**Background**

Owners of pickups with a 5.9 litre six-cylinder turbodiesel tow heavy trailers, and their wheel brakes overheat on long descents. They need an air-operated exhaust brake valve that replaces the plain elbow on the turbocharger's outlet. A solenoid valve on the truck supplies and vents its air.

**Goals**
- Hold 2.8 to 4.1 bar of back pressure from 1,200 rpm to the governed 3,200 rpm. The engine allows no more than 4.1 bar.
- Let the engine idle with the brake on.
- Open by itself if the air fails.
- Keep a gas passage at least 92 mm in bore, so that little power is lost with the brake off.
- Last 500,000 applications.

**Constraints**
- Volume: 1,500 a year. Works cost: at most 350 euros, assembled and tested.
- Inlet: the turbocharger's five M8 holes on a 59 mm radius, at 48, 120, 190, 273 and 338 degrees, counted anticlockwise as seen from the outlet side. The bolts must be tightened with ordinary spanners.
- Outlet: a 120 mm V-band flange for a 4 inch down pipe. Its centre lies 129 mm out from the inlet face and 53 mm toward 270 degrees; its axis is turned 52 degrees that way.
- Room: 220 mm to either side of the outlet axis, 150 mm from that axis toward the outside of the bend, and 140 mm past the outlet face.
- Mass: at most 6.5 kg, since the turbocharger carries it.
- Air: 6 to 8 bar through a 1/8 NPT fitting. A second 1/8 NPT port takes a pressure gauge upstream of the valve.
- Gas up to 650 °C when driving; road salt; engine vibration at all running speeds.
- Parts that hold back the gas must not yield at 1.25 times the pressure limit.

## Design

**What the gas and the air ask**

The proof pressure is 1.25 × 4.1 = 5.1 bar. On a closure of about 6,200 mm² that is 3.2 kN. In service, at 4.1 bar, it is 2.5 kN. The air may be as low as 6 bar when it has to close the valve, and as high as 8 bar when it loads the parts. A six-cylinder engine fires three times a turn, so the unit is shaken at 30 Hz at 600 rpm and 160 Hz at 3,200 rpm.

**A balanced closure**

A sliding gate would leave the bore clear when open. Under 2.5 kN and a dry friction of 0.3, though, it needs 750 N to move, through a stroke of the full bore. A butterfly on a central shaft has its gas load balanced, so the air has to overcome friction and springs, not the gas load. I choose the butterfly and accept its shaft in the stream.

The disc turns 75 degrees and shuts 15 degrees off square. The bore is 94 mm at the mouth and 88 mm at the disc. That leaves 5 to 6 mm of iron in the neck behind the V-band flange; a 92 mm bore would leave about 4 mm. I keep the iron and miss the passage target.

**Holding the pressure level**

A plain hole in the disc is the cheap regulator. Through a fixed hole, absolute pressure rises roughly with engine speed. A hole that gives 4.1 bar at 3,200 rpm gives about 0.9 bar at 1,200 rpm, so the hole needs a relief valve.

A spring in the gas would lose its temper. I put a loose cover plate over a 22 mm hole in the disc and press it down with a lever that passes through the housing wall to a spring outside. The lever's inner arm is 35 mm and its outer arm 46.5 mm. The spring gives about 88 N with the disc shut: 88 × 46.5 / 35 = 117 N on 380 mm², or 3.1 bar. Three shoulder screws guide the plate and stop it at 3 mm of lift. The spring then gives about 107 N, which is 3.7 bar. An adjusting screw sets the preload.

The lever leaves through a 12 mm hole on the low-pressure side. A sprung washer, close on the lever's neck, covers it.

**Butterfly and heat**

The shaft is 420 stainless, 17.5 mm in the middle so that it passes through the 18 mm seat of the upper bushing. Its journals are 13.8 mm, in hardened 420 bushings of 14 mm bore. The lower boss is blind, so gas can leak past the shaft only at the top, where a spring pulls the shaft's shoulder against the upper bushing.

The weakest section goes through the disc screws, 23 mm off centre. Each bushing takes 1.6 kN about 35 mm away: 56 N m on about 200 mm³ gives 280 MPa, if the screws make the slotted halves work as one. Annealed 420 yields at about 345 MPa cold.

The disc is 430 stainless, 4.7 mm thick, which grows little more than iron. Disc and shaft grow downward from the upper shoulder. Over the 92 mm to the lower rim, 450 K more than the casting means about 0.45 mm. The cold gap is therefore 0.2 mm at the top, 0.35 mm at the sides and 0.5 mm at the bottom. It also has to pass the idle flow.

**Sizing the air cylinder**

With the disc shut, bushing friction takes about 2.5 kN × 0.3 × 6.9 mm = 5.2 N m, and the relief lever up to 142 N × 26.5 mm = 3.8 N m. A 38 mm piston gives 680 N at 6 bar. The return spring takes 221 N of that, and 459 N on a 35.8 mm lever is 16.4 N m. A 32 mm piston with the same spring gives 9.4 N m, which leaves almost no reserve.

With the valve open the spring still pulls with 90 N, to open the brake if air is lost. A post stops the crank when open. When shut, the piston's hub meets the rod bearing after 49.2 mm, before the rim can jam. Turning the rod in its clevis adjusts the gap.

**Fitting the cylinder beside the pipe**

The cylinder's mounting ends 233 mm from the shaft. Square to the outlet axis it would break the 220 mm limit. Parallel to the pipe it would reach 195 mm past the outlet face, against 140 mm. Set at 40 degrees on a bracket, the unit reaches 199 mm sideways and 117 mm past the face. The bracket also keeps most of the cylinder, with its fluoroelastomer seals, away from the casting. It is a tapering channel of 4.76 mm S355.

**Making 1,500 a year to the price**

- The housing is one cored sand casting in silicon-molybdenum ductile iron, since the plain grade is near its limit at 650 °C. Flanges, bore, pad and bushing seats are machined. A stainless casting would stand more heat, but the price rules it out.
- Bracket, crank, disc and spring support are laser cut from plate. The disc's faces are ground and its rim machined at the closing angle.
- Shaft, rod, hinge pins and bushings are turned from bar. Journals and bushings are ground.
- The cylinder is a stainless tube rolled into grooves in two aluminium caps, with no tie rods or threads to hold them. The front cap has a thin wall round its spring pocket, so an expanding mandrel backs it during rolling.
- Standard screws, the cross pin, seals, clips, nuts, plugs and the breather barb are bought. Both 1/8 inch ports are tapped straight, and the taper of the fitting wedges in them.

**Order of assembly**

1. Press in the lower bushing, lower in the shaft and press the upper bushing over it.
2. Bring the disc in through the outlet, screw it to the shaft and stake the screws. Add the cover plate and its guide screws.
3. Screw on the bracket with its stop post and anchor pin. Add thrust washer, spring, crank and cross pin.
4. Fit the relief lever, pivot pin, regulating spring and support.
5. Build the cylinder: roll the front cap on, put in spring, piston and rear cap, and roll the rear end.
6. Drop the cylinder on its anchor, pin the clevis, adjust, and set the relief on a flow rig.

**Check against the brief**

- 2.8 to 4.1 bar from 1,200 rpm: missed at the low end. I estimate 2.4 bar at 1,200 rpm and first lift near 1,450 rpm, because of the cold rim gap. The bore needs a low step for one half of the rim to shut against, since a closer rim could jam when hot; the flow rig must then show 2.8 bar with the hot rim still free. At the top I expect about 4.0 bar with friction, which is a thin margin; to be tested.
- Idle with the brake on: to be tested.
- Opens without air: not shown yet. Shut, the spring gives 221 N × 35.8 mm = 7.9 N m against 5.2 N m of bushing friction; open, it still pulls with 90 N. Seal friction and the gas's closing torque on the part-open disc must be added over the whole swing; if they take the reserve, the spring must be stronger.
- 92 mm passage: missed. It is 88 mm at the disc, the shaft crosses it, and the step for the rim will narrow it a little more. The cored inlet is 86 mm wide, and only 79.5 mm across its flattened side. Will the buyer accept this, once the power loss is measured?
- 500,000 applications: to be tested. The return spring is one limit. Unpeened it would last an estimated 630,000 cycles, only a quarter more than asked, so it is shot peened. The shaft is another: at 4.1 bar its drilled section sees 280 × 2.5 / 3.2 = 219 MPa, before the notch effect of the holes. The hot fatigue life in A-286 must be worked out.
- Cost: not costed. The iron casting, cut plate and rolled cylinder serve it; quotes, with A-286 parts and stay, must show 350 euros or less.
- Inlet and outlet: met. Five 8.8 mm holes take M8x20 bolts, with reliefs cut for a ring spanner; the V-band flange is 120 mm.
- Room: met, at 199, 128 and 117 mm against 220, 150 and 140 mm.
- Mass: met as drawn, at about 5.6 kg against 6.5 kg; the stay, still to be weighed, may add 0.9 kg.
- Air and gauge ports: met, with a 1/8 inch port in the rear cap and one in the housing upstream of the disc.
- Heat and salt: to be tested. Plain ductile iron would be near its limit at 650 °C; the silicon-molybdenum grade serves in exhaust manifolds up to about 800 °C. The blackened crank, cross pin, clevis, spring support and seat screw would rust in salt, and must be plated or stainless.
- Vibration: missed on paper; to be tested before release. I estimate that the bracket with its cylinder rings at 90 to 105 Hz, the firing rate at 1,800 to 2,100 rpm. It needs a stay from its outer end to the housing, to ring at 200 Hz or more, a quarter above the fastest firing: (200 / 90)² = 4.9 times the stiffness, and more mass. Still to work out are its foot on the casting, its way past the V-band clamp, and whether it also keeps the cylinder from rocking.
- No yielding at 5.1 bar: missed hot. Cold, the shaft has 280 MPa against 345 MPa, but at 650 °C annealed 420 keeps less than half of that. Shaft and disc screws must be A-286, which yields at about 600 MPa there; it costs and grows more. With the shaft and disc at 650 °C and the casting at 200 °C, the lower rim would come down 0.53 + 0.32 - 0.21 = 0.64 mm, against a gap of 0.5 mm, and the shaft would take up 1.06 - 0.22 = 0.84 mm between its shoulders, against an end play of 0.5 mm. A lower gap of 0.7 mm would widen the mean rim gap from 0.35 to 0.45 mm and cost pressure at low speed, so it must be settled together with the step for the rim. The 430 disc would also grow 0.02 mm less in thickness than A-286, about as much as tightening stretches the screws, so their hold on the slotted halves must be worked out too, and all tested hot. The disc bends to 17 N m / 317 mm³ = 54 MPa beside the shaft, still to be checked against the yield of hot 430.

**Open points**

Not yet in the model below:
- A-286 shaft and screws: hold up release.
- Bracket stay: holds up release.
- Salt-proof finish: holds up release.
- Step for the rim: holds up release until proved on the rig.
- Passage: awaits the buyer's answer.

design.py (build123d, millimetres) builds the pieces and their assembly, and ends with product, the parts list, where each made piece names the folder of its shop programs. Its other words: bodies: what moves as one, the first standing still; joins: how the copies of a body hold; joints: a tree, each at 0 in the pose drawn; after: joints that move first; holds_by: the pair that keeps a setting, or hand, or load; stops: copies that meet at the end of a range; loops: pins that close a linkage; followers: pushed along until they touch; springs: their two ends; order: each copy with the way it comes from, and how far; show: about six seconds of the product at work; stands: false if it is held, hung or bolted down; mounted: what a wall, door or bench holds; pushed: stays until it is moved on; part_of: the larger machine; yearly: how many are made in a year; spec: the ratings, loads, sizes and flows of such a product; turn: leaves its place by turning. Part 1 of 2:

FILE: design.py
"""Air-operated exhaust brake: a butterfly with a sprung relief plate in a cast turbine-outlet elbow."""
from functools import cache
from math import acos, asin, atan2, cos, degrees, dist, hypot, pi, radians, sin, sqrt, tan

from build123d import *


# Valve frame: origin where the shaft crosses the bore, Z up the shaft, Y upstream.
ELBOW, OUTLET_AT, FACE = 52, (0, -53, 129), 38
BORE, MOUTH, MOUTH_L, BORE_END = 88, 94, 20, 26
BAND_D, BAND_LIP, BAND_CONE, BAND_W, NECK_D, NECK_AT = 120, 99, 6, 11, 100, 14.5  # 4 inch V-band
SWING = 75
SLANT = 90 - SWING
# Elbow sections: inner side (y, z), outer side (y, z), half width, flat toward FLAT_WAY, wall
ROWS = [((-51, -1), (51, -1), 51, 6.5, 8), ((-51, 16), (51, 20), 51, 6, 8), ((-50.5, 34), (50.5, 58), 51, 1, 7),
        ((-51.5, 49), (44, 100), 52, 0, 7), ((-55, 61), (26, 131), 52, 0, 10.5), ((-63.5, 70.5), (5, 149.5), 52, 0, 11),
        ((-81.5, 86.5), (-18, 167), 51.5, 0, 10.5)]
FLAT_WAY, STOCK, DRAFT = -59, 2, 1.1
CROTCH = 0, 0, 1, 7, 4, 1.5, 1  # more wall on each section's inner side carries the bore past the disc's seat
# Inlet: the turbine housing's five M8 holes; M8x20 hexagon bolts drop in past the elbow, and a ring spanner slides into each seat's relief
BOLT_R, BOLT_D, BOLT_ANGLES = 59, 8.8, (48, -22, -87, -170, 120)
FLANGE_T, FLANGE_R, LUG_T, LUG_R, BLEND = 9, 55.5, 6, 8, 4
WING = [(-55, -15), (-52, -44), (-5, -82), (12, -60), (8, -47), (44, -26)]
SEAT_D, SEAT_W = 63, 15
SEATS = [(80, 48), (80, -24), (78.5, -80), (80, -170), (80, 120)]  # the seats' reliefs: radius and angle of their centres
# Shaft bosses
PAD_Z, PAD_R, PAD_T, BOSS_R, PAD_FRONT, PAD_BACK, PAD_FOOT = 80, 29, 14, 25, -18, 20, 60
PAD_SIDES = 34, 41  # where its slanted sides meet X and Y
FOOT_Z, FOOT_R = -76, 14
PAD_SCREWS = [(-21, 4), (21, 4)]  # a socket clears the stop post and its weld
ARM_SCREWS = [(-11, 72), (11, 72)]
LOCK_M8, LOCK_M6 = (13.5, 8.7, 2.5), (10.8, 6.5, 1.8)  # DIN 25201 wedge-lock washers: outside, bore, height
OIL_Z, OIL_D, OIL_L = 75, 4, 12
SHAFT_D, MIDDLE_D, SHOULDER_Z, SHAFT_END = 13.8, 17.5, 48, -67  # its journals
BUSH_ID, BUSH_OD, BUSH_L, END_PLAY, REAM_SHORT = 14, 18, 20, 0.5, 0.6
SEAT_FLOOR = -SHOULDER_Z - END_PLAY - BUSH_L  # the lower bushing is pressed home on it
UPPER_L, OIL_GROOVE_W, OIL_GROOVE_H = PAD_Z - SHOULDER_Z, 3, 0.5
# Disc and relief plate
TIGHT, PLAY, CROSS_D = 0.06, 0.1, 4  # of pressed bushes, of pins and rod; the crank's cross pin
DISC_T, SLOT_W, DISC_SCREWS, HEAD_SEAT = 4.7, 4.8, (-23, 23), 6.5
RIM_GAP, RIM_RISE = 0.35, 0.15  # the rim sits high, since shaft and disc grow downward from the upper shoulder
HEAD_ROOM, DISC_HOLE = 15.875, 6.2  # for a socket; close on the screws, which keep the rim off the bore without friction
VENT, VENT_D, COVER_D, COVER_T, BUTTON_D, BUTTON_H, LIFT = (26.5, 3.5), 22, 28, 3, 12.7, 13, 3
GUIDE_R, GUIDE_ANGLES, GUIDE_HOLE, GUIDE_LUG = 15.5, (80, 215, 305), 5.6, 4.5
GUIDE_D, GUIDE_HEAD, GUIDE_HEAD_T, GUIDE_THREAD, GUIDE_THREAD_L = 5, 8, 3, 4, 4.5
# Relief frame: the valve frame leaned about Y; the lever lies in the plane X = LEVER_X
LEAN, LEVER_X, PIVOT_Y, PIVOT_Z = 25, 26, -9, 51
STEM_TILT, SKEW = -4, 13.5  # the pivot lies parallel to the shut disc and near the plane of the cover's button, so the tip presses it squarely
BLOCK_X, BLOCK_Z, BLOCK_BACK, BLOCK_H = 38, 59, 0, 16.5
NECK, STEM_D, STEM_STOP, WAIST, TIP_D, STEM_L, LEVER_HOLE = 11, 10, 14, 7, 9, 35, 12
PIVOT_D, PIVOT_L, PIVOT_THREAD, PIVOT_THREAD_L, PIVOT_KEY = 3, 22, 4, 4.5, 2
BAR_D, BAR_FROM, BAR_L, BAR_ROUND, KINK_AT, KINK, COLLAR_D = 18, 16, 56.5, 6, 11.5, 19, 14
SPOT_Z, SPOT_R, SPOT_W, WASHER_T = 5, 9.525, 27, 1.52
SEAL_D, SEAL_ID, SEAL_T, SEAL_LAND = 18, 11.1, 0.91, 0.2  # countersunk, so that the neck can tilt in it
COIL_Z, COIL_D, COIL_WIRE = 97.5, 41, 3.2
CAP_Y, CAP_D, CAP_ID, CAP_T, SPIGOT_D, SPIGOT_L = -17, 42, 30, 2, 34, 3
ARM_T, ARM_R, SEAT_T, SEAT_GAP, STUD_L = 6.35, 18, 1.5, 1.5, 16
COIL_L = PAD_BACK - SEAT_GAP - SEAT_T - CAP_Y - CAP_T
PLUG_AT, PLUG_WAY, PORT_L = (49.5, 6, 105), (0.93, 0.3, 0.15), 15
PORT_D, PORT_PITCH, PORT_DRILL = 10.1, 0.941, 8.9  # 1/8-27 NPSI, the straight Dryseal port in which a 1/8 NPT taper wedges
# Bracket frame: the valve frame turned about Z
HEADING, BRACKET_T, BEND_R, FLANGE_H, TAPER = 40, 4.76, 7, 18, 9
TAIL_X, TAIL_HALF, CHANNEL_L, FADE_L, RUNOUT_L, TAIL_ROUND = -231, 19, 202, 13, 12, 6
NOSE = [(21, -31), (32, 0), (24, 36)]
ANCHOR, SPARE_HOLE, BOLT_HOLE = (-221, 12.5), (-15, -15), 8.4
DECK = PAD_Z + BRACKET_T
AXIS_Z, CRANK_T, CRANK_R, CRANK_ANGLE, HUB_R, CRANK_W, PIN_D = 107.5, 7.94, 41, 142, 14.5, 15, 8
POST_D, POST_H, POST_ALONG, POST_TENON = 12.7, 26, 22.5, 8
HEX_AF, ANCHOR_D, LUG_W, LUG_NOSE = 16, 10, 15, 10
# Tapped holes: drill, its depth, thread, its depth
PAD_TAP, ARM_TAP, ANCHOR_TAP, BARB_TAP = (6.8, 15, 8, 13), (5, 12, 6, 10), (6.8, 13.2, 8, 11.2), (4.2, 8.5, 5, 7)
AIR_PORT, AIRWAY_D = (PORT_DRILL, 20, PORT_D, 10), 5
# Cylinder: lengths from the anchor pin
TUBE_D, CYL_BORE, TUBE_FROM, TUBE_TO, BEAD_AT, BEAD_W, BEAD_H = 40, 38, 26.5, 135.5, 3.5, 2.4, 0.6
LEAD_L, LEAD_H = 2, 0.55  # the bore's 15 degree lead-in for the O-rings
REAR_FROM, REAR_TO, PORT_AT, FRONT_FROM, FRONT_TO = 12, 35.5, 19.5, 129, 141
RING, PISTON_ROOT, GROOVE_W, LAND = (32.5, 3), 32.7, 3.8, 1.5  # the piston's ring is greased and squeezed 12%
CAP_RING, CAP_ROOT, ROD_RING, ROD_ROOT, SEAL_W, SEAL_LIP = (35, 1.5), 35.7, (12, 1.5), 14.55, 2, 1.5
PISTON_AT, HUB_D, SPRING_D, POCKET_D, POCKET_AT = 36.5, 27.5, 34.4, 35, 136.5
ROD_D, ROD_BUSH, BUFFER_D, BUFFER_L, STUB_D, STUB_L, END_D, ROD_THREAD = 12, 18, 21, 9, 8, 12, 10, 24
FLATS_AF, FLATS_W = 10, 5
BARB_R, BARB_AF, BARB_HEX, BARB_L, BARB_D, BARB_THREAD, BARB_BORE = 14.5, 8, 4, 17, 6, 4, 2.2
CLEVIS_W, CLEVIS_BACK, CLEVIS_NOSE, FORK_W, FORK_BACK, CLEVIS_CONE = 19.05, 28, 8, 8.3, 15, 4
CLEVIS_TAP = 8.5, 17.5, 10, 15


def polar(r, angle):
    return r * cos(radians(angle)), r * sin(radians(angle))


def along(origin, way):
    return Plane(origin, z_dir=way).location


PIN_AT = polar(CRANK_R, CRANK_ANGLE)
REACH = dist(ANCHOR, PIN_AT)
STROKE = dist(ANCHOR, polar(CRANK_R, CRANK_ANGLE - SWING)) - REACH
PISTON_L = POCKET_AT - BUFFER_L - STROKE - PISTON_AT  # the hub meets the rod bearing's collar when the disc is shut
ROD_L = REACH - FORK_BACK - 1 - PISTON_AT - PISTON_L
POST_AT = Vector(POST_ALONG, (CRANK_W + POST_D) / 2).rotate(Axis.Z, CRANK_ANGLE)
SPACER_L = AXIS_Z - LUG_W / 2 - DECK - 2
CRANK_Z = AXIS_Z - CRANK_T / 2
PISTON_W = 2 * LAND + GROOVE_W
# Springs: outside, wire, fitted length, free length, active coils
REGULATING_SPRING = COIL_D, COIL_WIRE, COIL_L, 49, 4  # the cover plate lifts at 3.1 bar and is wide open at 3.7
RETURN_SPRING = SPRING_D, 3, POCKET_AT - PISTON_AT - PISTON_W, 127, 10  # ends ground, shot peened; 90 N open, 221 N shut
SHAFT_SPRING = 26, 2.7, CRANK_Z - DECK - WASHER_T, 21, 3
LEVER_SPRING = 17, 1.3, BAR_FROM - SPOT_Z - SEAL_T - 0.6, 15, 3  # 12 N; at rest it stands on the high side of the slot washer
HOLE_TILT = degrees(asin(LEVER_HOLE / 2 / hypot(STEM_D / 2, STEM_STOP)) - atan2(STEM_D / 2, STEM_STOP))  # at rest the stem lies against its hole

VALVE = Pos(OUTLET_AT) * Rot(ELBOW - 90, 0, 0) * Pos(0, FACE, 0)
INLET = VALVE.inverse()
DISC = Plane((0, 0, 0), x_dir=(0, 1, 0), z_dir=(1, 0, 0)).location
RELIEF = Rot(0, LEAN, 0)
LEVER = RELIEF * Pos(LEVER_X, PIVOT_Y, PIVOT_Z) * Rot(STEM_TILT, 0, 0)  # Z out along the stem
PIVOT = LEVER * Rot(0, 0, SKEW)  # X along the pin
SPOT = PIVOT * Rot(-HOLE_TILT, 0, 0) * Pos(0, 0, SPOT_Z)  # the slot washer's seat, square to the lever at mid travel
GLAND = SPOT * Pos(0, -(SPOT_Z + SEAL_LAND / 2) * tan(radians(HOLE_TILT)))  # the washer, centred on the lever's neck
COIL = RELIEF * Pos(LEVER_X, CAP_Y, COIL_Z) * Rot(-90, 0, 0)
PLUG = INLET * along(PLUG_AT, PLUG_WAY)
BRACKET = Rot(0, 0, HEADING)
CYLINDER = BRACKET * Pos(*ANCHOR, AXIS_Z) * Rot(0, 0, degrees(atan2(PIN_AT[1] - ANCHOR[1], PIN_AT[0] - ANCHOR[0])))
BARREL = CYLINDER * Rot(0, 90, 0)  # Z along the rod, X down
UP, DOWN = (Align.CENTER, Align.CENTER, Align.MIN), (Align.CENTER, Align.CENTER, Align.MAX)


def turned(points):
    """The solid of a half section (radius, z) about Z."""
    with BuildPart() as p:
        with BuildSketch(Plane.XZ):
            Polygon(*points, align=None)
        revolve(axis=Axis.Z)
    return p.part


def ring(outer, inner, length):
    return turned([(inner / 2, 0), (outer / 2, 0), (outer / 2, length), (inner / 2, length)])


def coil_spring(outer, wire, fitted, free, coils):
    return ring(outer, outer - 2 * wire, fitted)


def drilled(d, depth, thread=0, thread_depth=0):
    """A drilled hole down from z = 0 with its point, tapped if a thread is given."""
    top = [(thread / 2, 0), (thread / 2, -thread_depth), (d / 2, -thread_depth)] if thread else [(d / 2, 0)]
    return turned([(0, 0), *top, (d / 2, -depth), (0, -depth - 0.3 * d)])


def hexagon(af, height):
    """A hexagon on z = 0 with its corners chamfered at 30 degrees."""
    r = af / sqrt(3)
    with BuildPart() as p:
        with BuildSketch():
            RegularPolygon(r, 6)
        extrude(amount=height)
        c = (r + 0.1 - af / 2) * tan(radians(30))
        add(turned([(0, 0), (af / 2, 0), (r + 0.1, c), (r + 0.1, height - c), (af / 2, height), (0, height)]), mode=Mode.INTERSECT)
    return p.part


# ---- housing

@cache
def elbow(inside=False):
    """The outside of the elbow, or its cored passage, standing on the inlet."""
    sections = []
    for (inner, outer, half, flat, wall), more in zip(ROWS, CROTCH):
        a, b, inset = Vector(0, *inner), Vector(0, *outer), wall * inside
        a += (b - a).normalized() * more * inside
        plane = Plane((a + b) / 2, x_dir=(1, 0, 0), z_dir=Vector(1, 0, 0).cross(b - a))
        points = []
        for angle in range(90, 450, 15):
            k = min(1, (1 - flat / (half - inset)) / max(cos(radians(angle - FLAT_WAY)), 0.1))
            x, y = polar(k, angle)
            points.append(plane.from_local_coords((x * (half - inset), y * ((b - a).length / 2 - inset))))
        sections.append(Wire([Edge.make_spline(points, periodic=True, parameters=list(range(25)))]))
    return Solid.make_loft(sections)


def inlet_outline():
    with BuildSketch() as s:
        Circle(FLANGE_R)
        Polygon(WING[-2], (0, -90), (70, -60), WING[-1], align=None, mode=Mode.SUBTRACT)
        Polygon(*WING, (0, 0), align=None)
        for angle in BOLT_ANGLES[:2] + BOLT_ANGLES[3:]:
            SlotCenterPoint(polar(BOLT_R - 12, angle), polar(BOLT_R, angle), 2 * LUG_R)
        fillet(s.vertices().sort_by_distance((*WING[1], 0))[0], 25)
        for amount in (5, -9, 4):  # inside corners R5, outside corners R4
            offset(amount=amount)
    return s.sketch


OUTLET = Pos(0, -FACE, 0) * Rot(-90, 0, 0)  # Z into the outlet
BAND = [(BAND_LIP / 2, 0), (BAND_D / 2, BAND_CONE), (BAND_D / 2, BAND_W), (NECK_D / 2, NECK_AT), (NECK_D / 2, FACE + PAD_FRONT)]
LEVER_BORE_L, PIN_MOUTH, PIN_BORE_L, PIN_TAP_L = 30, 13, 24, 8.5
PIN_BORE = PIVOT * Pos(PIN_MOUTH, 0, 0) * Rot(0, 90, 0)
OIL_HOLE = along((0, PAD_FRONT, OIL_Z), (0, -1, 0))
ARM_HOLES = [along((x, PAD_BACK, z), (0, 1, 0)) for x, z in ARM_SCREWS]
THROAT = [(MOUTH / 2, 0), (BORE / 2, MOUTH_L), (BORE / 2, FACE + BORE_END)]


def blend(builder, radius):
    """Fillets the seam that the last feature made."""
    fillet([e for e in builder.edges(Select.NEW) if e.geom_type == GeomType.BSPLINE], radius)


def flange_blank(radius, top):
    """A cast flange on z = 0 with stock under it; both faces have draft from the parting at x = 0."""
    rise = radius * tan(radians(DRAFT))
    with BuildPart() as p:
        with BuildSketch(Plane.XZ):
            Polygon(*[(x * (radius + 1), z) for x, z in ((-1, -STOCK), (0, -STOCK - rise), (1, -STOCK), (1, top), (0, top + rise), (-1, top))], align=None)
        extrude(amount=radius + 1, both=True)
        Cylinder(radius, 4 * top, mode=Mode.INTERSECT)
    return p.part


@cache
def casting():
    """The housing's outside as cast, with its stock, in the valve frame."""
    with BuildPart() as pad:
        add(turned([(0, 35), (BOSS_R, 35), (BOSS_R, PAD_Z - PAD_T - 5), (PAD_R, PAD_Z - PAD_T), (PAD_R, PAD_Z + STOCK), (0, PAD_Z + STOCK + 1)]))
        with BuildSketch():
            Polygon(*[(k * x, k * y) for k in (1, -1) for x, y in ((PAD_SIDES[0], 0), (0, PAD_SIDES[1]))], align=None)
        extrude(amount=2 * PAD_Z, mode=Mode.INTERSECT)
    with BuildPart() as foot:
        add(turned([(0, FOOT_Z), (FOOT_R - 0.5, FOOT_Z + 0.5), (FOOT_R + 0.5, -40), (0, -40)]))
        fillet(foot.edges().filter_by(GeomType.CIRCLE).sort_by(Axis.Z)[0], BLEND)
    with BuildPart() as block:
        with BuildSketch(Plane(RELIEF * Pos(0, BLOCK_BACK, 0) * Rot(90, 0, 0))):
            Polygon((-10, BLOCK_Z), (-10, 30), (BLOCK_X - 9, BLOCK_Z - BLOCK_H - 9), (BLOCK_X, BLOCK_Z - BLOCK_H), (BLOCK_X, BLOCK_Z), align=None)
        extrude(amount=BLOCK_BACK - PAD_FRONT + 5)
    with BuildPart() as p:
        add(elbow().moved(INLET))
        add(flange_blank(88, FLANGE_T - 1).moved(INLET))
        blend(p, BLEND)
        add(foot.part)
        blend(p, 3)
        add(turned([(0, 0), (7, 0), (14, -9), (0, -9)]).moved(PLUG))
        blend(p, 3)
        add(pad.part)
        blend(p, 3)
        add(block.part)
        add(flange_blank(BAND_D / 2 + STOCK, NECK_AT + 1).moved(OUTLET))
    return p.part


@cache
def make_housing():
    with BuildPart() as p:
        add(casting())
        add(elbow(True).moved(INLET), mode=Mode.SUBTRACT)
        # turned: V-band flange, neck, front of the bosses, bore
        add(turned([(0, -10), (95, -10), (95, FACE + PAD_FRONT), *BAND[::-1], *THROAT, (0, FACE + BORE_END)]).moved(OUTLET), mode=Mode.SUBTRACT)
        # inlet face, lugs and bolt seats
        with BuildSketch(Plane(INLET).offset(-5)):
            Circle(95)
            add(inlet_outline(), mode=Mode.SUBTRACT)
        extrude(amount=5 + FLANGE_T + BLEND + 1, mode=Mode.SUBTRACT)
        with Locations(INLET):
            Cylinder(95, 10, align=DOWN, mode=Mode.SUBTRACT)
            with Locations(*[(*polar(*seat), LUG_T) for seat in SEATS]):
                Cylinder(SEAT_D / 2, SEAT_W, align=UP, mode=Mode.SUBTRACT)
            with Locations(*[polar(BOLT_R, a) for a in BOLT_ANGLES]):
                Cylinder(BOLT_D / 2, FLANGE_T, align=UP, mode=Mode.SUBTRACT)
        # pad, its back face, bushing seats
        with Locations((0, 0, PAD_Z)):
            Cylinder(PAD_R + 1, 5, align=UP, mode=Mode.SUBTRACT)
            Cylinder(BUSH_OD / 2, PAD_Z - SEAT_FLOOR, align=DOWN, mode=Mode.SUBTRACT)
            Cylinder(BUSH_OD / 2 - 0.25, PAD_Z - SEAT_FLOOR + REAM_SHORT, align=DOWN, mode=Mode.SUBTRACT)
            with Locations(*PAD_SCREWS):
                add(drilled(*PAD_TAP), mode=Mode.SUBTRACT)
        with Locations((0, PAD_BACK + 6, PAD_FOOT)):
            Box(2 * PAD_R, 12, 30, align=UP, mode=Mode.SUBTRACT)
        with Locations(*ARM_HOLES):
            add(drilled(*ARM_TAP), mode=Mode.SUBTRACT)
        add(drilled(OIL_D, OIL_L).moved(OIL_HOLE), mode=Mode.SUBTRACT)
        # relief lever's seat, hole and pin hole; test port
        with BuildSketch(Plane(SPOT * Pos(SPOT_W / 2, 0))):
            RectangleRounded(SPOT_W + 2 * SPOT_R, SPOT_W, SPOT_R)
        extrude(amount=10, mode=Mode.SUBTRACT)
        with Locations(SPOT):
            Cylinder(LEVER_HOLE / 2, LEVER_BORE_L, align=DOWN, mode=Mode.SUBTRACT)
        add(drilled(PIVOT_D, PIN_BORE_L, PIVOT_THREAD, PIN_TAP_L).moved(PIN_BORE), mode=Mode.SUBTRACT)
        add(drilled(PORT_D, PORT_L).moved(PLUG), mode=Mode.SUBTRACT)
    return p.part


# ---- butterfly

def sleeve(outer, length):
    """The outside of a bush that is pressed into a hole of that size, lead-in first."""
    return [(outer / 2 - 0.3, 0), ((outer + TIGHT) / 2, 1), ((outer + TIGHT) / 2, length)]


def bushing(length):
    """The outside of a shaft bushing; its pilot enters the unreamed end of the seat."""
    lead, *seat = sleeve(BUSH_OD, length - REAM_SHORT)
    return [lead, *[(r, z + REAM_SHORT) for r, z in (lead, *seat)]]


def make_bushing(length=BUSH_L):  # hardened stainless steel, which neither rusts nor scales and grows like the iron
    return turned([(BUSH_ID / 2, 0), *bushing(length), (BUSH_ID / 2, length)])


OIL_WAY = along((0, -BUSH_OD / 2, OIL_Z - SHOULDER_Z), (0, -1, 0))


def make_upper_bushing():
    """Pressed flush with the pad, and kept down by the bracket; the shaft's shoulder, sprung against its lower end, seals under the oil hole."""
    with BuildPart() as p:
        add(make_bushing(UPPER_L))
        with Locations((0, 0, OIL_Z - SHOULDER_Z - OIL_GROOVE_W / 2)):
            add(ring(BUSH_OD + 1, BUSH_OD - 2 * OIL_GROOVE_H, OIL_GROOVE_W), mode=Mode.SUBTRACT)
        with Locations(OIL_WAY):
            Cylinder(OIL_GROOVE_W / 2 - 0.25, BUSH_OD / 2, align=DOWN, mode=Mode.SUBTRACT)
    return p.part


SHAFT_TOP = CRANK_Z + CRANK_T
r, R = SHAFT_D / 2, MIDDLE_D / 2
SHAFT = [(r - 0.5, SHAFT_END), (r, SHAFT_END + 0.5), (r, -SHOULDER_Z), (R, -SHOULDER_Z), (R, SHOULDER_Z), (r, SHOULDER_Z), (r, SHAFT_TOP - 0.5), (r - 0.5, SHAFT_TOP)]
CROSS_ANGLE = -135  # of the cross pin to the crank's arm
CROSS_WAY, CROSS_HOLE = (*polar(1, HEADING + CRANK_ANGLE + CROSS_ANGLE), 0), along((0, 0, CRANK_T / 2), (*polar(1, CROSS_ANGLE), 0))

def make_shaft():
    with BuildPart() as p:
        add(turned([(0, SHAFT_END), *SHAFT, (0, SHAFT_TOP)]))
        with BuildSketch(Plane.XZ):
            SlotCenterToCenter(BORE, SLOT_W, rotation=90)
        extrude(amount=MIDDLE_D, both=True, mode=Mode.SUBTRACT)
        with Locations(*[along((HEAD_SEAT, 0, z), (1, 0, 0)) for z in DISC_SCREWS]):
            Cylinder(HEAD_ROOM / 2, 5, align=UP, mode=Mode.SUBTRACT)
            Cylinder(3.3, HEAD_SEAT, align=DOWN, mode=Mode.SUBTRACT)
            Cylinder(3, MIDDLE_D, align=DOWN, mode=Mode.SUBTRACT)
        with Locations(along((0, 0, AXIS_Z), CROSS_WAY)):
            Cylinder(CROSS_D / 2, 2 * SHAFT_D, mode=Mode.SUBTRACT)
    return p.part


GUIDES = [(VENT[0] + x, VENT[1] + y) for x, y in (polar(GUIDE_R, a) for a in GUIDE_ANGLES)]


def make_disc():
    """Its rim is a cylinder that leans by SLANT, so it follows the bore when shut; ferritic steel grows little more than the iron."""
    with BuildPart() as p:
        with Locations((0, RIM_RISE)):
            Cylinder(BORE / 2 - RIM_GAP, BORE, rotation=(0, -SLANT, 0))
        Box(2 * BORE, 2 * BORE, DISC_T, mode=Mode.INTERSECT)
        with Locations(VENT):
            Hole(VENT_D / 2)
        with Locations(*GUIDES):
            Hole(GUIDE_THREAD / 2)
        with Locations(*[(0, y) for y in DISC_SCREWS]):
            Hole(DISC_HOLE / 2)
    return p.part


def cover_outline():
    with BuildSketch() as s:
        Circle(COVER_D / 2)
        for a in GUIDE_ANGLES:
            SlotCenterPoint(polar(GUIDE_R / 2, a), polar(GUIDE_R, a), 2 * GUIDE_LUG)
        for amount in (5, -5):  # inside corners R5
            offset(amount=amount)
    return s.sketch

def make_cover_plate():
    """The lever presses its button. With the brake off it hangs loose on its pins, so that it can't stick to the hot disc."""
    with BuildPart() as p:
        extrude(cover_outline(), amount=COVER_T)
        Cylinder(BUTTON_D / 2, BUTTON_H, align=UP)
        with Locations(*[polar(GUIDE_R, a) for a in GUIDE_ANGLES]):
            Hole(GUIDE_HOLE / 2)
    return p.part


THRUST_ID, THRUST_L = 14.2, 4.5
THRUST = [(13.5, 0), (13.5, WASHER_T), (10, WASHER_T), (10, THRUST_L - 0.5), (9.5, THRUST_L)]


def make_thrust_washer():  # seats and centres the shaft spring
    return turned([(THRUST_ID / 2, 0), *THRUST, (THRUST_ID / 2, THRUST_L)])


def make_shaft_spring():
    return coil_spring(*SHAFT_SPRING)


def crank_outline():
    with BuildSketch() as s:
        Circle(HUB_R)
        SlotCenterPoint((CRANK_R / 2, 0), (CRANK_R, 0), CRANK_W)
        fillet([v for v in s.vertices() if 0 < v.X < HUB_R], 6)
    return s.sketch


def make_crank():
    with BuildPart() as p:
        extrude(crank_outline(), amount=CRANK_T)
        Hole((SHAFT_D + PLAY) / 2)
        with Locations((CRANK_R, 0)):
            Hole(PIN_D / 2)
        with Locations(CROSS_HOLE):
            Cylinder(CROSS_D / 2, 4 * HUB_R, mode=Mode.SUBTRACT)
    return p.part


# ---- bracket

def bend_frame(side):
    """X along a bend, from the tail; the origin lies under the deck where the bend begins."""
    return Pos(TAIL_X, ANCHOR[1] + side * (TAIL_HALF - BEND_R - BRACKET_T)) * Rot(0, 0, side * TAPER)


def make_flange():
    """The far flange with its bend, in its bend frame; it fades into the deck at the wide end."""
    R, end = BEND_R + BRACKET_T, CHANNEL_L + FADE_L
    with BuildPart() as p:
        with BuildSketch(Plane.YZ):
            with Locations((0, -BEND_R)):
                Circle(R)
                Circle(BEND_R, mode=Mode.SUBTRACT)
                Rectangle(R, R, align=Align.MIN, mode=Mode.INTERSECT)
        extrude(amount=end + RUNOUT_L)
        runout = Face(Wire.make_polygon([(end, y, z - BEND_R) for y, z in ((1, 0), (R + 3, 0), (R + 3, -R - 3), (-R - 3, -R - 3), (-R - 3, -1), (1, -1))]))
        add(Solid.extrude_linear_with_rotation(runout, (end, 0, -BEND_R), (RUNOUT_L, 0, 0), 90), mode=Mode.SUBTRACT)
        with BuildSketch(Plane.XZ.offset(-R)) as s:
            Polygon((0, -BEND_R), (0, BRACKET_T - FLANGE_H), (CHANNEL_L, BRACKET_T - FLANGE_H), (end, -BEND_R), align=None)
            fillet(s.vertices().group_by(Axis.Y)[0], TAIL_ROUND)
        extrude(amount=BRACKET_T)
    return p.part


DECK_HOLES = [(0, 0, 16), (*ANCHOR, BOLT_HOLE), (POST_AT.X, POST_AT.Y, POST_TENON + 0.4), (*SPARE_HOLE, 8),
              *[(v.X, v.Y, BOLT_HOLE) for v in (Vector(at).rotate(Axis.Z, -HEADING) for at in PAD_SCREWS)]]


def deck_outline():
    near, far = [[(bend_frame(side) * Pos(x, 0)).position for x in (0, CHANNEL_L + FADE_L + RUNOUT_L)] for side in (-1, 1)]
    with BuildSketch() as s:
        Polygon(*near, *NOSE, *far[::-1], align=None)
        fillet([v for v in s.vertices() if v.X > 10], 12)
        for x, y, d in DECK_HOLES:
            with Locations((x, y)):
                Circle(d / 2, mode=Mode.SUBTRACT)
    return s.sketch


def make_bracket():
    with BuildPart() as p:
        extrude(deck_outline(), amount=BRACKET_T)
        flange = make_flange().moved(bend_frame(1))
        add([flange, flange.mirror(Plane.XZ.offset(-ANCHOR[1]))])
    return p.part


r = POST_D / 2
POST = [(POST_TENON / 2, -BRACKET_T), (POST_TENON / 2, 0), (r, 0), (r, POST_H - 0.8), (r - 0.8, POST_H)]


def make_stop_post():
    return turned([(0, -BRACKET_T), *POST, (0, POST_H)])


CLIP_AT, r = SPACER_L + LUG_W + 2.4, (ANCHOR_D - PLAY) / 2
ANCHOR_PIN = [(r, SPACER_L), (r, CLIP_AT), (4, CLIP_AT), (4, CLIP_AT + 1.1), (r, CLIP_AT + 1.1), (r, CLIP_AT + 2.5), (r - 0.5, CLIP_AT + 3)]  # DIN 6799 groove


def make_anchor_pin():
    with BuildPart() as p:
        add(hexagon(HEX_AF, SPACER_L))
        add(turned([(0, SPACER_L), *ANCHOR_PIN, (0, CLIP_AT + 3)]))
        add(drilled(*ANCHOR_TAP).moved(Rot(180, 0, 0)), mode=Mode.SUBTRACT)
    return p.part


# ---- cylinder: tube, caps and rod bearing along Z, at their lengths from the anchor pin

def bead(r, d, z):
    """The bead that is rolled in from diameter d at length z, in a face of radius r."""
    floor, half = d / 2 - BEAD_H, BEAD_W / 2 - BEAD_H
    return [(r, z - half - r + floor), (floor, z - half), (floor, z + half), (r, z + half + r - floor)]


def groove(r, root, z, width=SEAL_W):
    return [(r, z), (root / 2, z), (root / 2, z + width), (r, z + width)]


BEADS = TUBE_FROM + BEAD_AT, TUBE_TO - BEAD_AT
SPIGOT_R, PISTON_R = (CYL_BORE - PLAY) / 2, CYL_BORE / 2 - 0.15
r, R = SPIGOT_R, TUBE_D / 2
PORT = along((0, -R, PORT_AT), (0, -1, 0))
REAR_GROOVE, ROD_GROOVE = REAR_TO - SEAL_LIP - SEAL_W, FRONT_TO - SEAL_LIP - SEAL_W
REAR = [(R, -LUG_NOSE), (R, TUBE_FROM), (r, TUBE_FROM), *bead(r, CYL_BORE, BEADS[0]), *groove(r, CAP_ROOT, REAR_GROOVE), (r, REAR_TO - 0.6), (r - 0.3, REAR_TO)]
FRONT = [(r - 0.3, FRONT_FROM), (r, FRONT_FROM + 0.6), *bead(r, CYL_BORE, BEADS[1]), (r, TUBE_TO), (R, TUBE_TO), (R, FRONT_TO - 1), (R - 1, FRONT_TO)]
FRONT_BORE = [(ROD_BUSH / 2, FRONT_TO), (ROD_BUSH / 2, POCKET_AT), (POCKET_D / 2, POCKET_AT), (POCKET_D / 2, FRONT_FROM)]
PISTON = [(PISTON_R, 0), *groove(PISTON_R, PISTON_ROOT, LAND, GROOVE_W), (PISTON_R, PISTON_W), (HUB_D / 2, PISTON_W), (HUB_D / 2, PISTON_L - 1), (HUB_D / 2 - 1, PISTON_L)]


def make_tube(beads=BEADS):
    """Its bore is honed; the front bead is rolled while the tube is empty, the rear one closes the cylinder."""
    r, R = CYL_BORE / 2, TUBE_D / 2
    inner, outer = [[point for z in beads for point in bead(x, 2 * x, z)] for x in (r, R)]
    return turned([(R, TUBE_FROM), *outer, (R, TUBE_TO), (r + LEAD_H, TUBE_TO), (r, TUBE_TO - LEAD_L), *inner[::-1], (r, TUBE_FROM + LEAD_L), (r + LEAD_H, TUBE_FROM)])


LUG_LEAN = degrees(atan2(TUBE_D / 2 + 1, REAR_FROM) + acos(LUG_NOSE / hypot(REAR_FROM, TUBE_D / 2 + 1)))


def lug_outline():
    """The rear cap's lug, seen along the anchor pin."""
    x, y = polar(LUG_NOSE, LUG_LEAN)
    with BuildSketch() as s:
        Circle(LUG_NOSE)
        Polygon((x, -y), (REAR_FROM, -TUBE_D / 2 - 1), (REAR_FROM, TUBE_D / 2 + 1), (x, y), align=None)
    return s.sketch


def make_rear_cap():
    """Air comes in at the 1/8 NPT port in its side; the lug swivels on the anchor pin."""
    with BuildPart() as p:
        add(turned([(0, -LUG_NOSE), *REAR, (0, REAR_TO)]))
        with Locations(*[(side * (LUG_W / 2 + 10), 0, REAR_FROM) for side in (-1, 1)]):
            Box(20, 2 * TUBE_D, TUBE_D, align=DOWN, mode=Mode.SUBTRACT)
        with BuildSketch(Plane((0, 0, 0), x_dir=(0, 0, 1), z_dir=(-1, 0, 0))):
            Rectangle(2 * REAR_FROM, 2 * TUBE_D)
            add(lug_outline(), mode=Mode.SUBTRACT)
            Circle(ANCHOR_D / 2)
        extrude(amount=LUG_W, both=True, mode=Mode.SUBTRACT)
        add(drilled(*AIR_PORT).moved(PORT), mode=Mode.SUBTRACT)
        add(drilled(AIRWAY_D, REAR_TO - PORT_AT).moved(Pos(0, 0, REAR_TO)), mode=Mode.SUBTRACT)
    return p.part


def make_front_cap():
    with BuildPart() as p:
        add(turned(FRONT + FRONT_BORE))
        add(drilled(*BARB_TAP).moved(Pos(0, -BARB_R, FRONT_TO)), mode=Mode.SUBTRACT)
    return p.part


def make_piston():
    with BuildPart() as p:
        add(turned([(0, 0), *PISTON, (0, PISTON_L)]))
        add(drilled(6.8, STUB_L + 6, STUB_D, STUB_L + 2).moved(Pos(0, 0, PISTON_L)), mode=Mode.SUBTRACT)
    return p.part


BEARING = [*[(r, FRONT_TO - z) for r, z in sleeve(ROD_BUSH, FRONT_TO - POCKET_AT)], (BUFFER_D / 2, POCKET_AT), (BUFFER_D / 2, POCKET_AT - BUFFER_L)]


def make_rod_bearing():
    """Its collar stops the piston; the seal at its mouth wipes the rod."""
    return turned([*BEARING, (ROD_D / 2, POCKET_AT - BUFFER_L), *groove(ROD_D / 2, ROD_ROOT, ROD_GROOVE), (ROD_D / 2, FRONT_TO)])


r, R, SHANK_L = STUB_D / 2, (ROD_D - PLAY) / 2, ROD_L - ROD_THREAD
FLATS_AT = SHANK_L - FLATS_W - LEAD_L
ROD = [(r - 0.8, -STUB_L), (r, 0.8 - STUB_L), (r, -2.5), (r - 0.9, -2.5), (r - 0.9, 0), (R, 0), (R, SHANK_L - LEAD_L), (R - LEAD_H, SHANK_L),
       (END_D / 2 - 1.1, SHANK_L), (END_D / 2 - 1.1, SHANK_L + 3), (END_D / 2, SHANK_L + 3), (END_D / 2, ROD_L - 1), (END_D / 2 - 1, ROD_L)]


def make_rod():
    """Turned in the clevis by its flats, it sets the gap round the shut disc."""
    with BuildPart() as p:
        add(turned([(0, -STUB_L), *ROD, (0, ROD_L)]))
        with Locations(*[(side * FLATS_AF, 0, FLATS_AT) for side in (-1, 1)]):
            Box(FLATS_AF, ROD_D, FLATS_W, align=UP, mode=Mode.SUBTRACT)
    return p.part


def make_return_spring():
    return coil_spring(*RETURN_SPRING)


def make_clevis():
    """X along the rod, the pin on Z."""
    half = CLEVIS_W / 2
    with BuildPart() as p:
        with Locations((-CLEVIS_BACK, 0, 0)):
            Box(CLEVIS_BACK + CLEVIS_NOSE, CLEVIS_W, CLEVIS_W, align=(Align.MIN, Align.CENTER, Align.CENTER))
        Hole(PIN_D / 2)
        back = along((-CLEVIS_BACK, 0, 0), (1, 0, 0))
        add(turned([(0, 0), (half - 0.2, 0), (half + CLEVIS_CONE, CLEVIS_CONE + 0.2), (half + CLEVIS_CONE, 50), (0, 50)]).moved(back), mode=Mode.INTERSECT)
        Box(2 * FORK_BACK, 2 * CLEVIS_W, FORK_W, mode=Mode.SUBTRACT)
        add(drilled(*CLEVIS_TAP).moved(back * Rot(180, 0, 0)), mode=Mode.SUBTRACT)
    return p.part


r, z = (PIN_D - PLAY) / 2, -CLEVIS_W - 0.3
CLEVIS_PIN = [(r - 0.5, z - 3), (r, z - 2.5), (r, z - 0.7), (3, z - 0.7), (3, z + 0.05), (r, z + 0.05), (r, 0), (6, 0), (6, 1.5), (5.5, 2)]  # DIN 6799 groove


def make_clevis_pin():
    return turned([(0, CLEVIS_PIN[0][1]), *CLEVIS_PIN, (0, 2)])


# ---- relief valve

NOTCH, BAR = LEVER.inverse() * COIL, Pos(0, 0, KINK_AT) * Rot(KINK, 0, 0)
STEM = [(WAIST / 2, sqrt(TIP_D ** 2 - WAIST ** 2) / 2 - STEM_L), (STEM_D / 2, -STEM_STOP), (STEM_D / 2, -4), (NECK / 2, -3),
        (NECK / 2, BAR_FROM - 2.5), (COLLAR_D / 2, BAR_FROM - 1.5), (COLLAR_D / 2, BAR_FROM)]  # its collar centres the lever spring


def make_relief_lever():
    """A bent bar whose inner arm is turned down; the ball at its tip presses the cover plate."""
    with BuildPart() as p:
        with Locations(BAR):
            Cylinder(BAR_D / 2, BAR_L, align=UP)
        fillet(p.edges().sort_by(Axis.Z)[-1], BAR_ROUND)
        split(bisect_by=Plane.XY.offset(BAR_FROM))
        add(turned([(0, STEM[0][1]), *STEM, (0, BAR_FROM)]))
        with Locations((0, 0, -STEM_L)):
            Sphere(TIP_D / 2)
        with Locations(Rot(0, 0, SKEW)):
            Cylinder((PIVOT_D + PLAY) / 2, BAR_D, rotation=(0, 90, 0), mode=Mode.SUBTRACT)
        with Locations(NOTCH * Pos(0, -5, 0)):
            Box(2 * BAR_D, CAP_D + 10.4, BAR_D, align=UP, mode=Mode.SUBTRACT)
    return p.part


r, R, z = PIVOT_D / 2 - 0.015, PIVOT_THREAD / 2, PIVOT_L - PIVOT_THREAD_L
PIVOT_PIN = [(r - 0.4, 0), (r, 1.5), (r, z), (R, z + 0.5), (R, PIVOT_L)]


def make_pivot_pin():
    """A headless screw, tightened onto the floor of its hole by a hexagon key."""
    with BuildPart() as p:
        add(turned([(0, 0), *PIVOT_PIN, (0, PIVOT_L)]))
        add(drilled(PIVOT_KEY, PIVOT_KEY + 0.5).moved(Pos(0, 0, PIVOT_L)), mode=Mode.SUBTRACT)
        with BuildSketch(Plane.XY.offset(PIVOT_L)):
            RegularPolygon(PIVOT_KEY / 2, 6, major_radius=False)
        extrude(amount=-PIVOT_KEY, mode=Mode.SUBTRACT)
    return p.part


CAP = [(CAP_D / 2, 0), (CAP_D / 2, CAP_T), (SPIGOT_D / 2, CAP_T), (SPIGOT_D / 2, CAP_T + SPIGOT_L)]


def make_spring_cap():
    return turned([(CAP_ID / 2, 0), *CAP, (CAP_ID / 2, CAP_T + SPIGOT_L)])


def make_regulating_spring():
    return coil_spring(*REGULATING_SPRING)


def make_slot_washer():
    """A floating seal: close on the lever's neck and sprung onto its seat, it covers the hole and slides as the lever rocks."""
    r = SEAL_ID / 2
    return turned([(r, 0), (SEAL_D / 2, 0), (SEAL_D / 2, SEAL_T), (r + SEAL_T - SEAL_LAND, SEAL_T), (r, SEAL_LAND)])


def make_lever_spring():
    return coil_spring(*LEVER_SPRING)


SLOT_WIDE, SLOT_DEEP, z = 1.2, 1.6, SEAT_T + STUD_L
SEAT = [(SPIGOT_D / 2, -SPIGOT_L), (SPIGOT_D / 2, 0), (COIL_D / 2 - 1, 0), (COIL_D / 2 - 1, SEAT_T), (2.3, SEAT_T), (2.3, SEAT_T + SEAT_GAP), (3, SEAT_T + SEAT_GAP), (3, z - 0.7), (2.3, z)]  # M6


def make_seat_screw():
    """Sets the regulating spring's preload; its nut locks it."""
    with BuildPart() as p:
        add(turned([(0, -SPIGOT_L), *SEAT, (0, SEAT_T + STUD_L)]))
        with Locations((0, 0, SEAT_T + STUD_L)):
            Box(8, SLOT_WIDE, 2 * SLOT_DEEP, mode=Mode.SUBTRACT)
    return p.part


SEAT_AT = COIL.position.X, COIL.position.Z


def make_spring_support():
    """A plate in the valve frame's X and Z."""
    x, y = SEAT_AT
    with BuildPart() as p:
        with BuildSketch() as s:
            with BuildLine():
                Polyline((x + polar(ARM_R, 140)[0], y + polar(ARM_R, 140)[1]), (38, PAD_Z - 0.6), (-19, PAD_Z - 0.6), (-19, 63), (17, 60), (42, 43), (x + polar(ARM_R, -50)[0], y + polar(ARM_R, -50)[1]))
                CenterArc(SEAT_AT, ARM_R, -50, 190)
            make_face()
            fillet([v for v in s.vertices() if v.X < 45], 4)
        extrude(amount=ARM_T)
        with Locations(*ARM_SCREWS):
            Hole(3.3)
        with Locations(SEAT_AT):
            Hole(3)
    return p.part


# ---- bought parts

def make_bolt(d, length, af, head):
    with BuildPart() as p:
        add(hexagon(af, head))
        add(turned([(0, 0), (d / 2, 0), (d / 2, 0.6 - length), (d / 2 - 0.6, -length), (0, -length)]))
    return p.part


def make_socket_screw(d, length, head, socket, key=5):
    with BuildPart() as p:
        add(turned([(0, head[0][1]), *head, (d / 2, 0), (d / 2, 0.6 - length), (d / 2 - 0.6, -length), (0, -length)]))
        with BuildSketch(Plane.XY.offset(head[0][1])):
            RegularPolygon(key / 2, 6, major_radius=False)
        extrude(amount=-socket, mode=Mode.SUBTRACT)
    return p.part


def make_guide_pin():  # a shoulder screw
    r, R, z = GUIDE_D / 2, GUIDE_HEAD / 2, COVER_T + LIFT
    return make_socket_screw(GUIDE_THREAD, GUIDE_THREAD_L, [(R - 0.4, z + GUIDE_HEAD_T), (R, z + GUIDE_HEAD_T - 0.4), (R, z), (r, z), (r, 0)], 2, key=3)


def make_nut(d, af, height):
    with BuildPart() as p:
        add(hexagon(af, height))
        Hole(d / 2)
    return p.part


def make_spring_pin(d, length):
    with BuildPart() as p:
        add(turned([(0.3 * d, 0), *sleeve(d, length), (0.3 * d, length)]))
        Box(d, 0.1 * d, length, align=(Align.MIN, Align.CENTER, Align.MIN), mode=Mode.SUBTRACT)
    return p.part


def make_clip(d, outer, t):
    with BuildPart() as p:
        add(ring(outer, d, t))
        Box(outer, 0.8 * d, 3 * t, align=(Align.MIN, Align.CENTER, Align.CENTER), mode=Mode.SUBTRACT)
    return p.part


def make_o_ring(bore, cord):
    return Torus((bore + cord) / 2, cord / 2)


def make_barb():
    """Breathes the spring side of the piston through a 3/16 inch hose."""
    r = BARB_D / 2
    ridges = [p for z in (BARB_L - 7, BARB_L - 3.5) for p in ((r - 0.4, z - 0.3), (r, z - 0.3), (r, z), (r - 0.4, z + 2.3))]
    with BuildPart() as p:
        add(hexagon(BARB_AF, BARB_HEX))
        add(turned([(0, -BARB_THREAD), (2, -BARB_THREAD), (2.5, 0.5 - BARB_THREAD), (2.5, 0), (r - 0.4, BARB_HEX), *ridges, (r - 0.6, BARB_L), (0, BARB_L)]))
        Hole(BARB_BORE / 2)
    return p.part

def make_test_plug():  # its taper is drawn at the diameter where it wedges
    with BuildPart() as p:
        add(hexagon(11, 5).moved(Pos(0, 0, 2)))
        add(turned([(0, -6), (PORT_D / 2, -6), (PORT_D / 2, 2), (0, 2)]))
        add(drilled(7, 1).moved(Pos(0, 0, 7)), mode=Mode.SUBTRACT)
    return p.part


def make_port_plug():
    with BuildPart() as p:
        with BuildSketch():
            Circle(6)
            SlotCenterPoint((-5, 0), (-10, 0), 6)
        extrude(amount=1)
        Cylinder(PORT_D / 2 + 0.045, 7, align=DOWN)
        with Locations((0, 0, 1)):
            Hole(2.8, 6.5)
    return p.part


if __name__ == "__main__":
    bracket, barrel, cylinder, disc, coil, lever = (VALVE * f for f in (BRACKET, BARREL, CYLINDER, DISC, COIL, LEVER))
    anchor = bracket * Pos(*ANCHOR, DECK)
    guide_pin, cap_screw = make_guide_pin(), make_socket_screw(6, 16, [(4.5, 6), (5, 5.4), (5, 0)], 3.3)
    disc_screw, pad_screw, washer = make_bolt(6, 16, 10, 4), make_bolt(8, 18, 13, 5.3), ring(20, 10.5, 2)
    assembly = Compound(children=[
        VALVE * make_housing(),  # Housing-1
        VALVE * PLUG * make_test_plug(),  # Test plug-1
        VALVE * Pos(0, 0, SEAT_FLOOR) * make_bushing(),  # Lower bushing-1
        VALVE * Pos(0, 0, SHOULDER_Z) * make_upper_bushing(),  # Upper bushing-1
        VALVE * make_shaft(),  # Shaft-1

        disc * make_disc(),  # Disc-1
        *[disc * Pos(0, y, HEAD_SEAT) * disc_screw for y in DISC_SCREWS],  # Disc screw
        disc * Pos(*VENT, DISC_T / 2) * make_cover_plate(),  # Cover plate-1
        *[disc * Pos(x, y, DISC_T / 2) * guide_pin for x, y in GUIDES],  # Guide pin
        bracket * Pos(0, 0, PAD_Z) * make_bracket(),  # Bracket-1
        *[VALVE * Pos(x, y, DECK) * ring(*LOCK_M8) for x, y in PAD_SCREWS],  # Bracket lock washer
        *[VALVE * Pos(x, y, DECK + LOCK_M8[2]) * Rot(0, 0, 30) * pad_screw for x, y in PAD_SCREWS],  # Bracket screw
        bracket * Pos(POST_AT.X, POST_AT.Y, DECK) * make_stop_post(),  # Stop post-1
        anchor * Pos(0, 0, 2) * make_anchor_pin(),  # Anchor pin-1
        *[anchor * Pos(0, 0, z) * washer for z in (0, CLIP_AT - 0.1)],  # Anchor washer
        anchor * Pos(0, 0, -BRACKET_T) * Rot(180, 0, 0) * make_socket_screw(8, 16, [(3.1, 4.4), (5, 3.1), (6.35, 1.8), (7, 0.7), (7, 0)], 2.6),  # Anchor screw-1
        anchor * Pos(0, 0, 2 + CLIP_AT) * make_clip(8, 16, 1),  # Anchor clip-1
        VALVE * Pos(0, 0, DECK) * make_thrust_washer(),  # Thrust washer-1
        VALVE * Pos(0, 0, DECK + WASHER_T) * make_shaft_spring(),  # Shaft spring-1
        bracket * Pos(0, 0, CRANK_Z) * Rot(0, 0, CRANK_ANGLE) * make_crank(),  # Crank-1
        VALVE * along((0, 0, AXIS_Z), CROSS_WAY) * Pos(0, 0, -14) * make_spring_pin(CROSS_D, 28),  # Cross pin-1
        barrel * make_rear_cap(),  # Rear cap-1
        barrel * Pos(0, 0, REAR_GROOVE + SEAL_W / 2) * make_o_ring(*CAP_RING),  # Cap seal-1
        barrel * make_tube(),  # Tube-1
        barrel * make_front_cap(),  # Front cap-1
        barrel * make_rod_bearing(),  # Rod bearing-1
        barrel * Pos(0, 0, ROD_GROOVE + SEAL_W / 2) * make_o_ring(*ROD_RING),  # Rod seal-1
        barrel * Pos(0, -BARB_R, FRONT_TO) * make_barb(),  # Barb-1
        cylinder * Pos(PORT_AT, -TUBE_D / 2, 0) * Rot(90, 0, 0) * Rot(0, 0, -15) * make_port_plug(),  # Port plug-1
        barrel * Pos(0, 0, PISTON_AT) * make_piston(),  # Piston-1
        barrel * Pos(0, 0, PISTON_AT + PISTON_W / 2) * make_o_ring(*RING),  # O-ring-1
        barrel * Pos(0, 0, PISTON_AT + PISTON_W) * make_return_spring(),  # Return spring-1
        barrel * Pos(0, 0, PISTON_AT + PISTON_L) * make_rod(),  # Rod-1
        barrel * Pos(0, 0, REACH - CLEVIS_BACK - 5) * make_nut(END_D, 16, 5),  # Lock nut-1
        cylinder * Pos(REACH, 0, 0) * make_clevis(),  # Clevis-1
        cylinder * Pos(REACH, 0, CLEVIS_W / 2) * make_clevis_pin(),  # Clevis pin-1
        cylinder * Pos(REACH, 0, -CLEVIS_W / 2 - 1) * Rot(0, 0, -90) * make_clip(6, 12, 0.7),  # Clevis clip-1
        lever * make_relief_lever(),  # Relief lever-1
        VALVE * PIN_BORE * Pos(0, 0, -PIN_BORE_L - 0.2) * make_pivot_pin(),  # Pivot pin-1
        VALVE * GLAND * make_slot_washer(),  # Slot washer-1
        lever * Pos(0, 0, BAR_FROM - LEVER_SPRING[2]) * make_lever_spring(),  # Lever spring-1
        coil * make_spring_cap(),  # Spring cap-1
        coil * Pos(0, 0, CAP_T) * make_regulating_spring(),  # Regulating spring-1
        coil * Pos(0, 0, CAP_T + COIL_L) * make_seat_screw(),  # Seat screw-1
        coil * Pos(0, 0, PAD_BACK + ARM_T - CAP_Y) * make_nut(6, 10, 5.2),  # Seat nut-1
        VALVE * Pos(0, PAD_BACK + ARM_T, 0) * Rot(90, 0, 0) * make_spring_support(),  # Spring support-1
        *[VALVE * hole * Pos(0, 0, ARM_T) * ring(*LOCK_M6) for hole in ARM_HOLES],  # Support lock washer
        *[VALVE * hole * Pos(0, 0, ARM_T + LOCK_M6[2]) * cap_screw for hole in ARM_HOLES],  # Support screw
    ])


def made(folder, material, finish, **more):
    return {"folder": folder, "material": material, "finish": finish, **more}


def thread(male, d, pitch, start, end):
    return {"male": male, "d": d, "pitch": pitch, "from": start, "to": end}


def at(frame, *point):
    return list((VALVE * frame * Pos(*point)).position)


def way(frame, *direction):
    return list(Vector(at(frame, *direction)) - Vector(at(frame, 0, 0, 0)))


def put(names, frame, direction, travel):
    return {"put": names.split(", "), "from": way(frame, *direction), "travel": travel}


IRON, ZINC, STAINLESS, ALU, BLACK = "#4b4b48 paint", "zinc steel", "stainless steel", "aluminium", "blackened steel"
S304, S303, S420, S235, FREE_CUT, AL6061 = "stainless steel 304", "stainless steel 303", "stainless steel 420", "mild steel S235", "free-cutting steel 11SMnPb30", "aluminium 6061-T6"
HERE = Location()

product = {
    "name": "Air-operated exhaust brake",
    "yearly": 1500,
    "pieces": {
        "Housing": made("housing", "ductile iron SiMo", IRON, threads=[thread(False, PIVOT_THREAD, 0.7, *[list((PIN_BORE * Pos(0, 0, z)).position) for z in (0, LEVER_HOLE / 2 - PIN_MOUTH)])]),
        "Lower bushing": made("lower_bushing", S420, STAINLESS),
        "Upper bushing": made("upper_bushing", S420, STAINLESS),
        "Shaft": made("shaft", S420, STAINLESS),
        "Disc": made("disc", "stainless steel 430", STAINLESS),
        "Cover plate": made("cover_plate", S304, STAINLESS),
        "Thrust washer": made("thrust_washer", S304, STAINLESS),
        "Shaft spring": made("shaft_spring", S304, STAINLESS),
        "Crank": made("crank", S235, BLACK),
        "Bracket": made("bracket", "structural steel S355", ZINC),
        "Stop post": made("stop_post", S235, ZINC),
        "Anchor pin": made("anchor_pin", FREE_CUT, ZINC),
        "Rear cap": made("rear_cap", AL6061, ALU),
        "Tube": made("tube", S304, STAINLESS, set=True),
        "Front cap": made("front_cap", AL6061, ALU),
        "Rod bearing": made("rod_bearing", "phosphor bronze", "bronze"),
        "Piston": made("piston", AL6061, ALU, threads=[thread(False, STUB_D, 1.25, [0, 0, PISTON_L], [0, 0, PISTON_L - STUB_L - 2])]),
        "Rod": made("rod", S303, STAINLESS, threads=[thread(True, STUB_D, 1.25, [0, 0, -2.5], [0, 0, -STUB_L]), thread(True, END_D, 1.5, [0, 0, ROD_L], [0, 0, SHANK_L + 3])]),
        "Return spring": made("return_spring", "spring steel", "steel"),
        "Clevis": made("clevis", S235, BLACK, threads=[thread(False, END_D, 1.5, [-CLEVIS_BACK, 0, 0], [-FORK_BACK, 0, 0])]),
        "Clevis pin": made("clevis_pin", S303, STAINLESS),
        "Relief lever": made("relief_lever", S304, STAINLESS),
        "Pivot pin": made("pivot_pin", S420, STAINLESS, threads=[thread(True, PIVOT_THREAD, 0.7, [0, 0, PIVOT_L], [0, 0, PIVOT_L - PIVOT_THREAD_L])]),
        "Slot washer": made("slot_washer", S304, STAINLESS),
        "Lever spring": made("lever_spring", S304, "#2458a8 paint"),
        "Spring cap": made("spring_cap", S304, STAINLESS),
        "Regulating spring": made("regulating_spring", "spring steel", "white paint"),
        "Seat screw": made("seat_screw", S235, BLACK, threads=[thread(True, 6, 1, [0, 0, SEAT_T + SEAT_GAP], [0, 0, SEAT_T + STUD_L])]),
        "Spring support": made("spring_support", S235, BLACK, threads=[thread(False, 6, 1, [*SEAT_AT, 0], [*SEAT_AT, ARM_T])]),
        "Disc screw": {"bought": "ISO4017 M6x16", "material": S420, "finish": STAINLESS},  # martensitic, ISO 3506 C1: it grows like the shaft and stays tight
        "Guide pin": {"bought": "socket shoulder screw 5x6 M4 with all-metal locking thread", "material": S420, "finish": STAINLESS, "grams": 2.4,
                      "threads": [thread(True, GUIDE_THREAD, 0.7, [0, 0, 0], [0, 0, -GUIDE_THREAD_L])]},
        "Bracket screw": {"bought": "ISO4017 M8x18"},
        "Bracket lock washer": {"bought": "wedge-lock washer pair DIN 25201 M8", "material": "stainless steel 316", "finish": STAINLESS, "grams": 1.5},
        "Support lock washer": {"bought": "wedge-lock washer pair DIN 25201 M6", "material": "stainless steel 316", "finish": STAINLESS, "grams": 0.7},
        "Support screw": {"bought": "ISO4762 M6x16"},
        "Anchor screw": {"bought": "ISO7380 M8x16"},
        "Seat nut": {"bought": "ISO4032 M6"},
        "Lock nut": {"bought": "ISO4035 M10"},
        "Anchor washer": {"bought": "ISO7089 M10"},
        "Anchor clip": {"bought": "DIN6799 8"},
        "Clevis clip": {"bought": "DIN6799 6"},
        "Cross pin": {"bought": "slotted spring pin ISO 8752 4x28", "material": "spring steel", "finish": BLACK, "grams": 2},
        "O-ring": {"bought": "ORING 32.5x3", "material": "rubber FKM"},
        "Cap seal": {"bought": "ORING 35x1.5", "material": "rubber FKM"},
        "Rod seal": {"bought": "ORING 12x1.5", "material": "rubber FKM"},
        "Barb": {"bought": "hose barb M5 for 3/16 inch hose", "material": "brass C360", "finish": "brass", "grams": 4, "threads": [thread(True, 5, 0.8, [0, 0, 0], [0, 0, -BARB_THREAD])]},
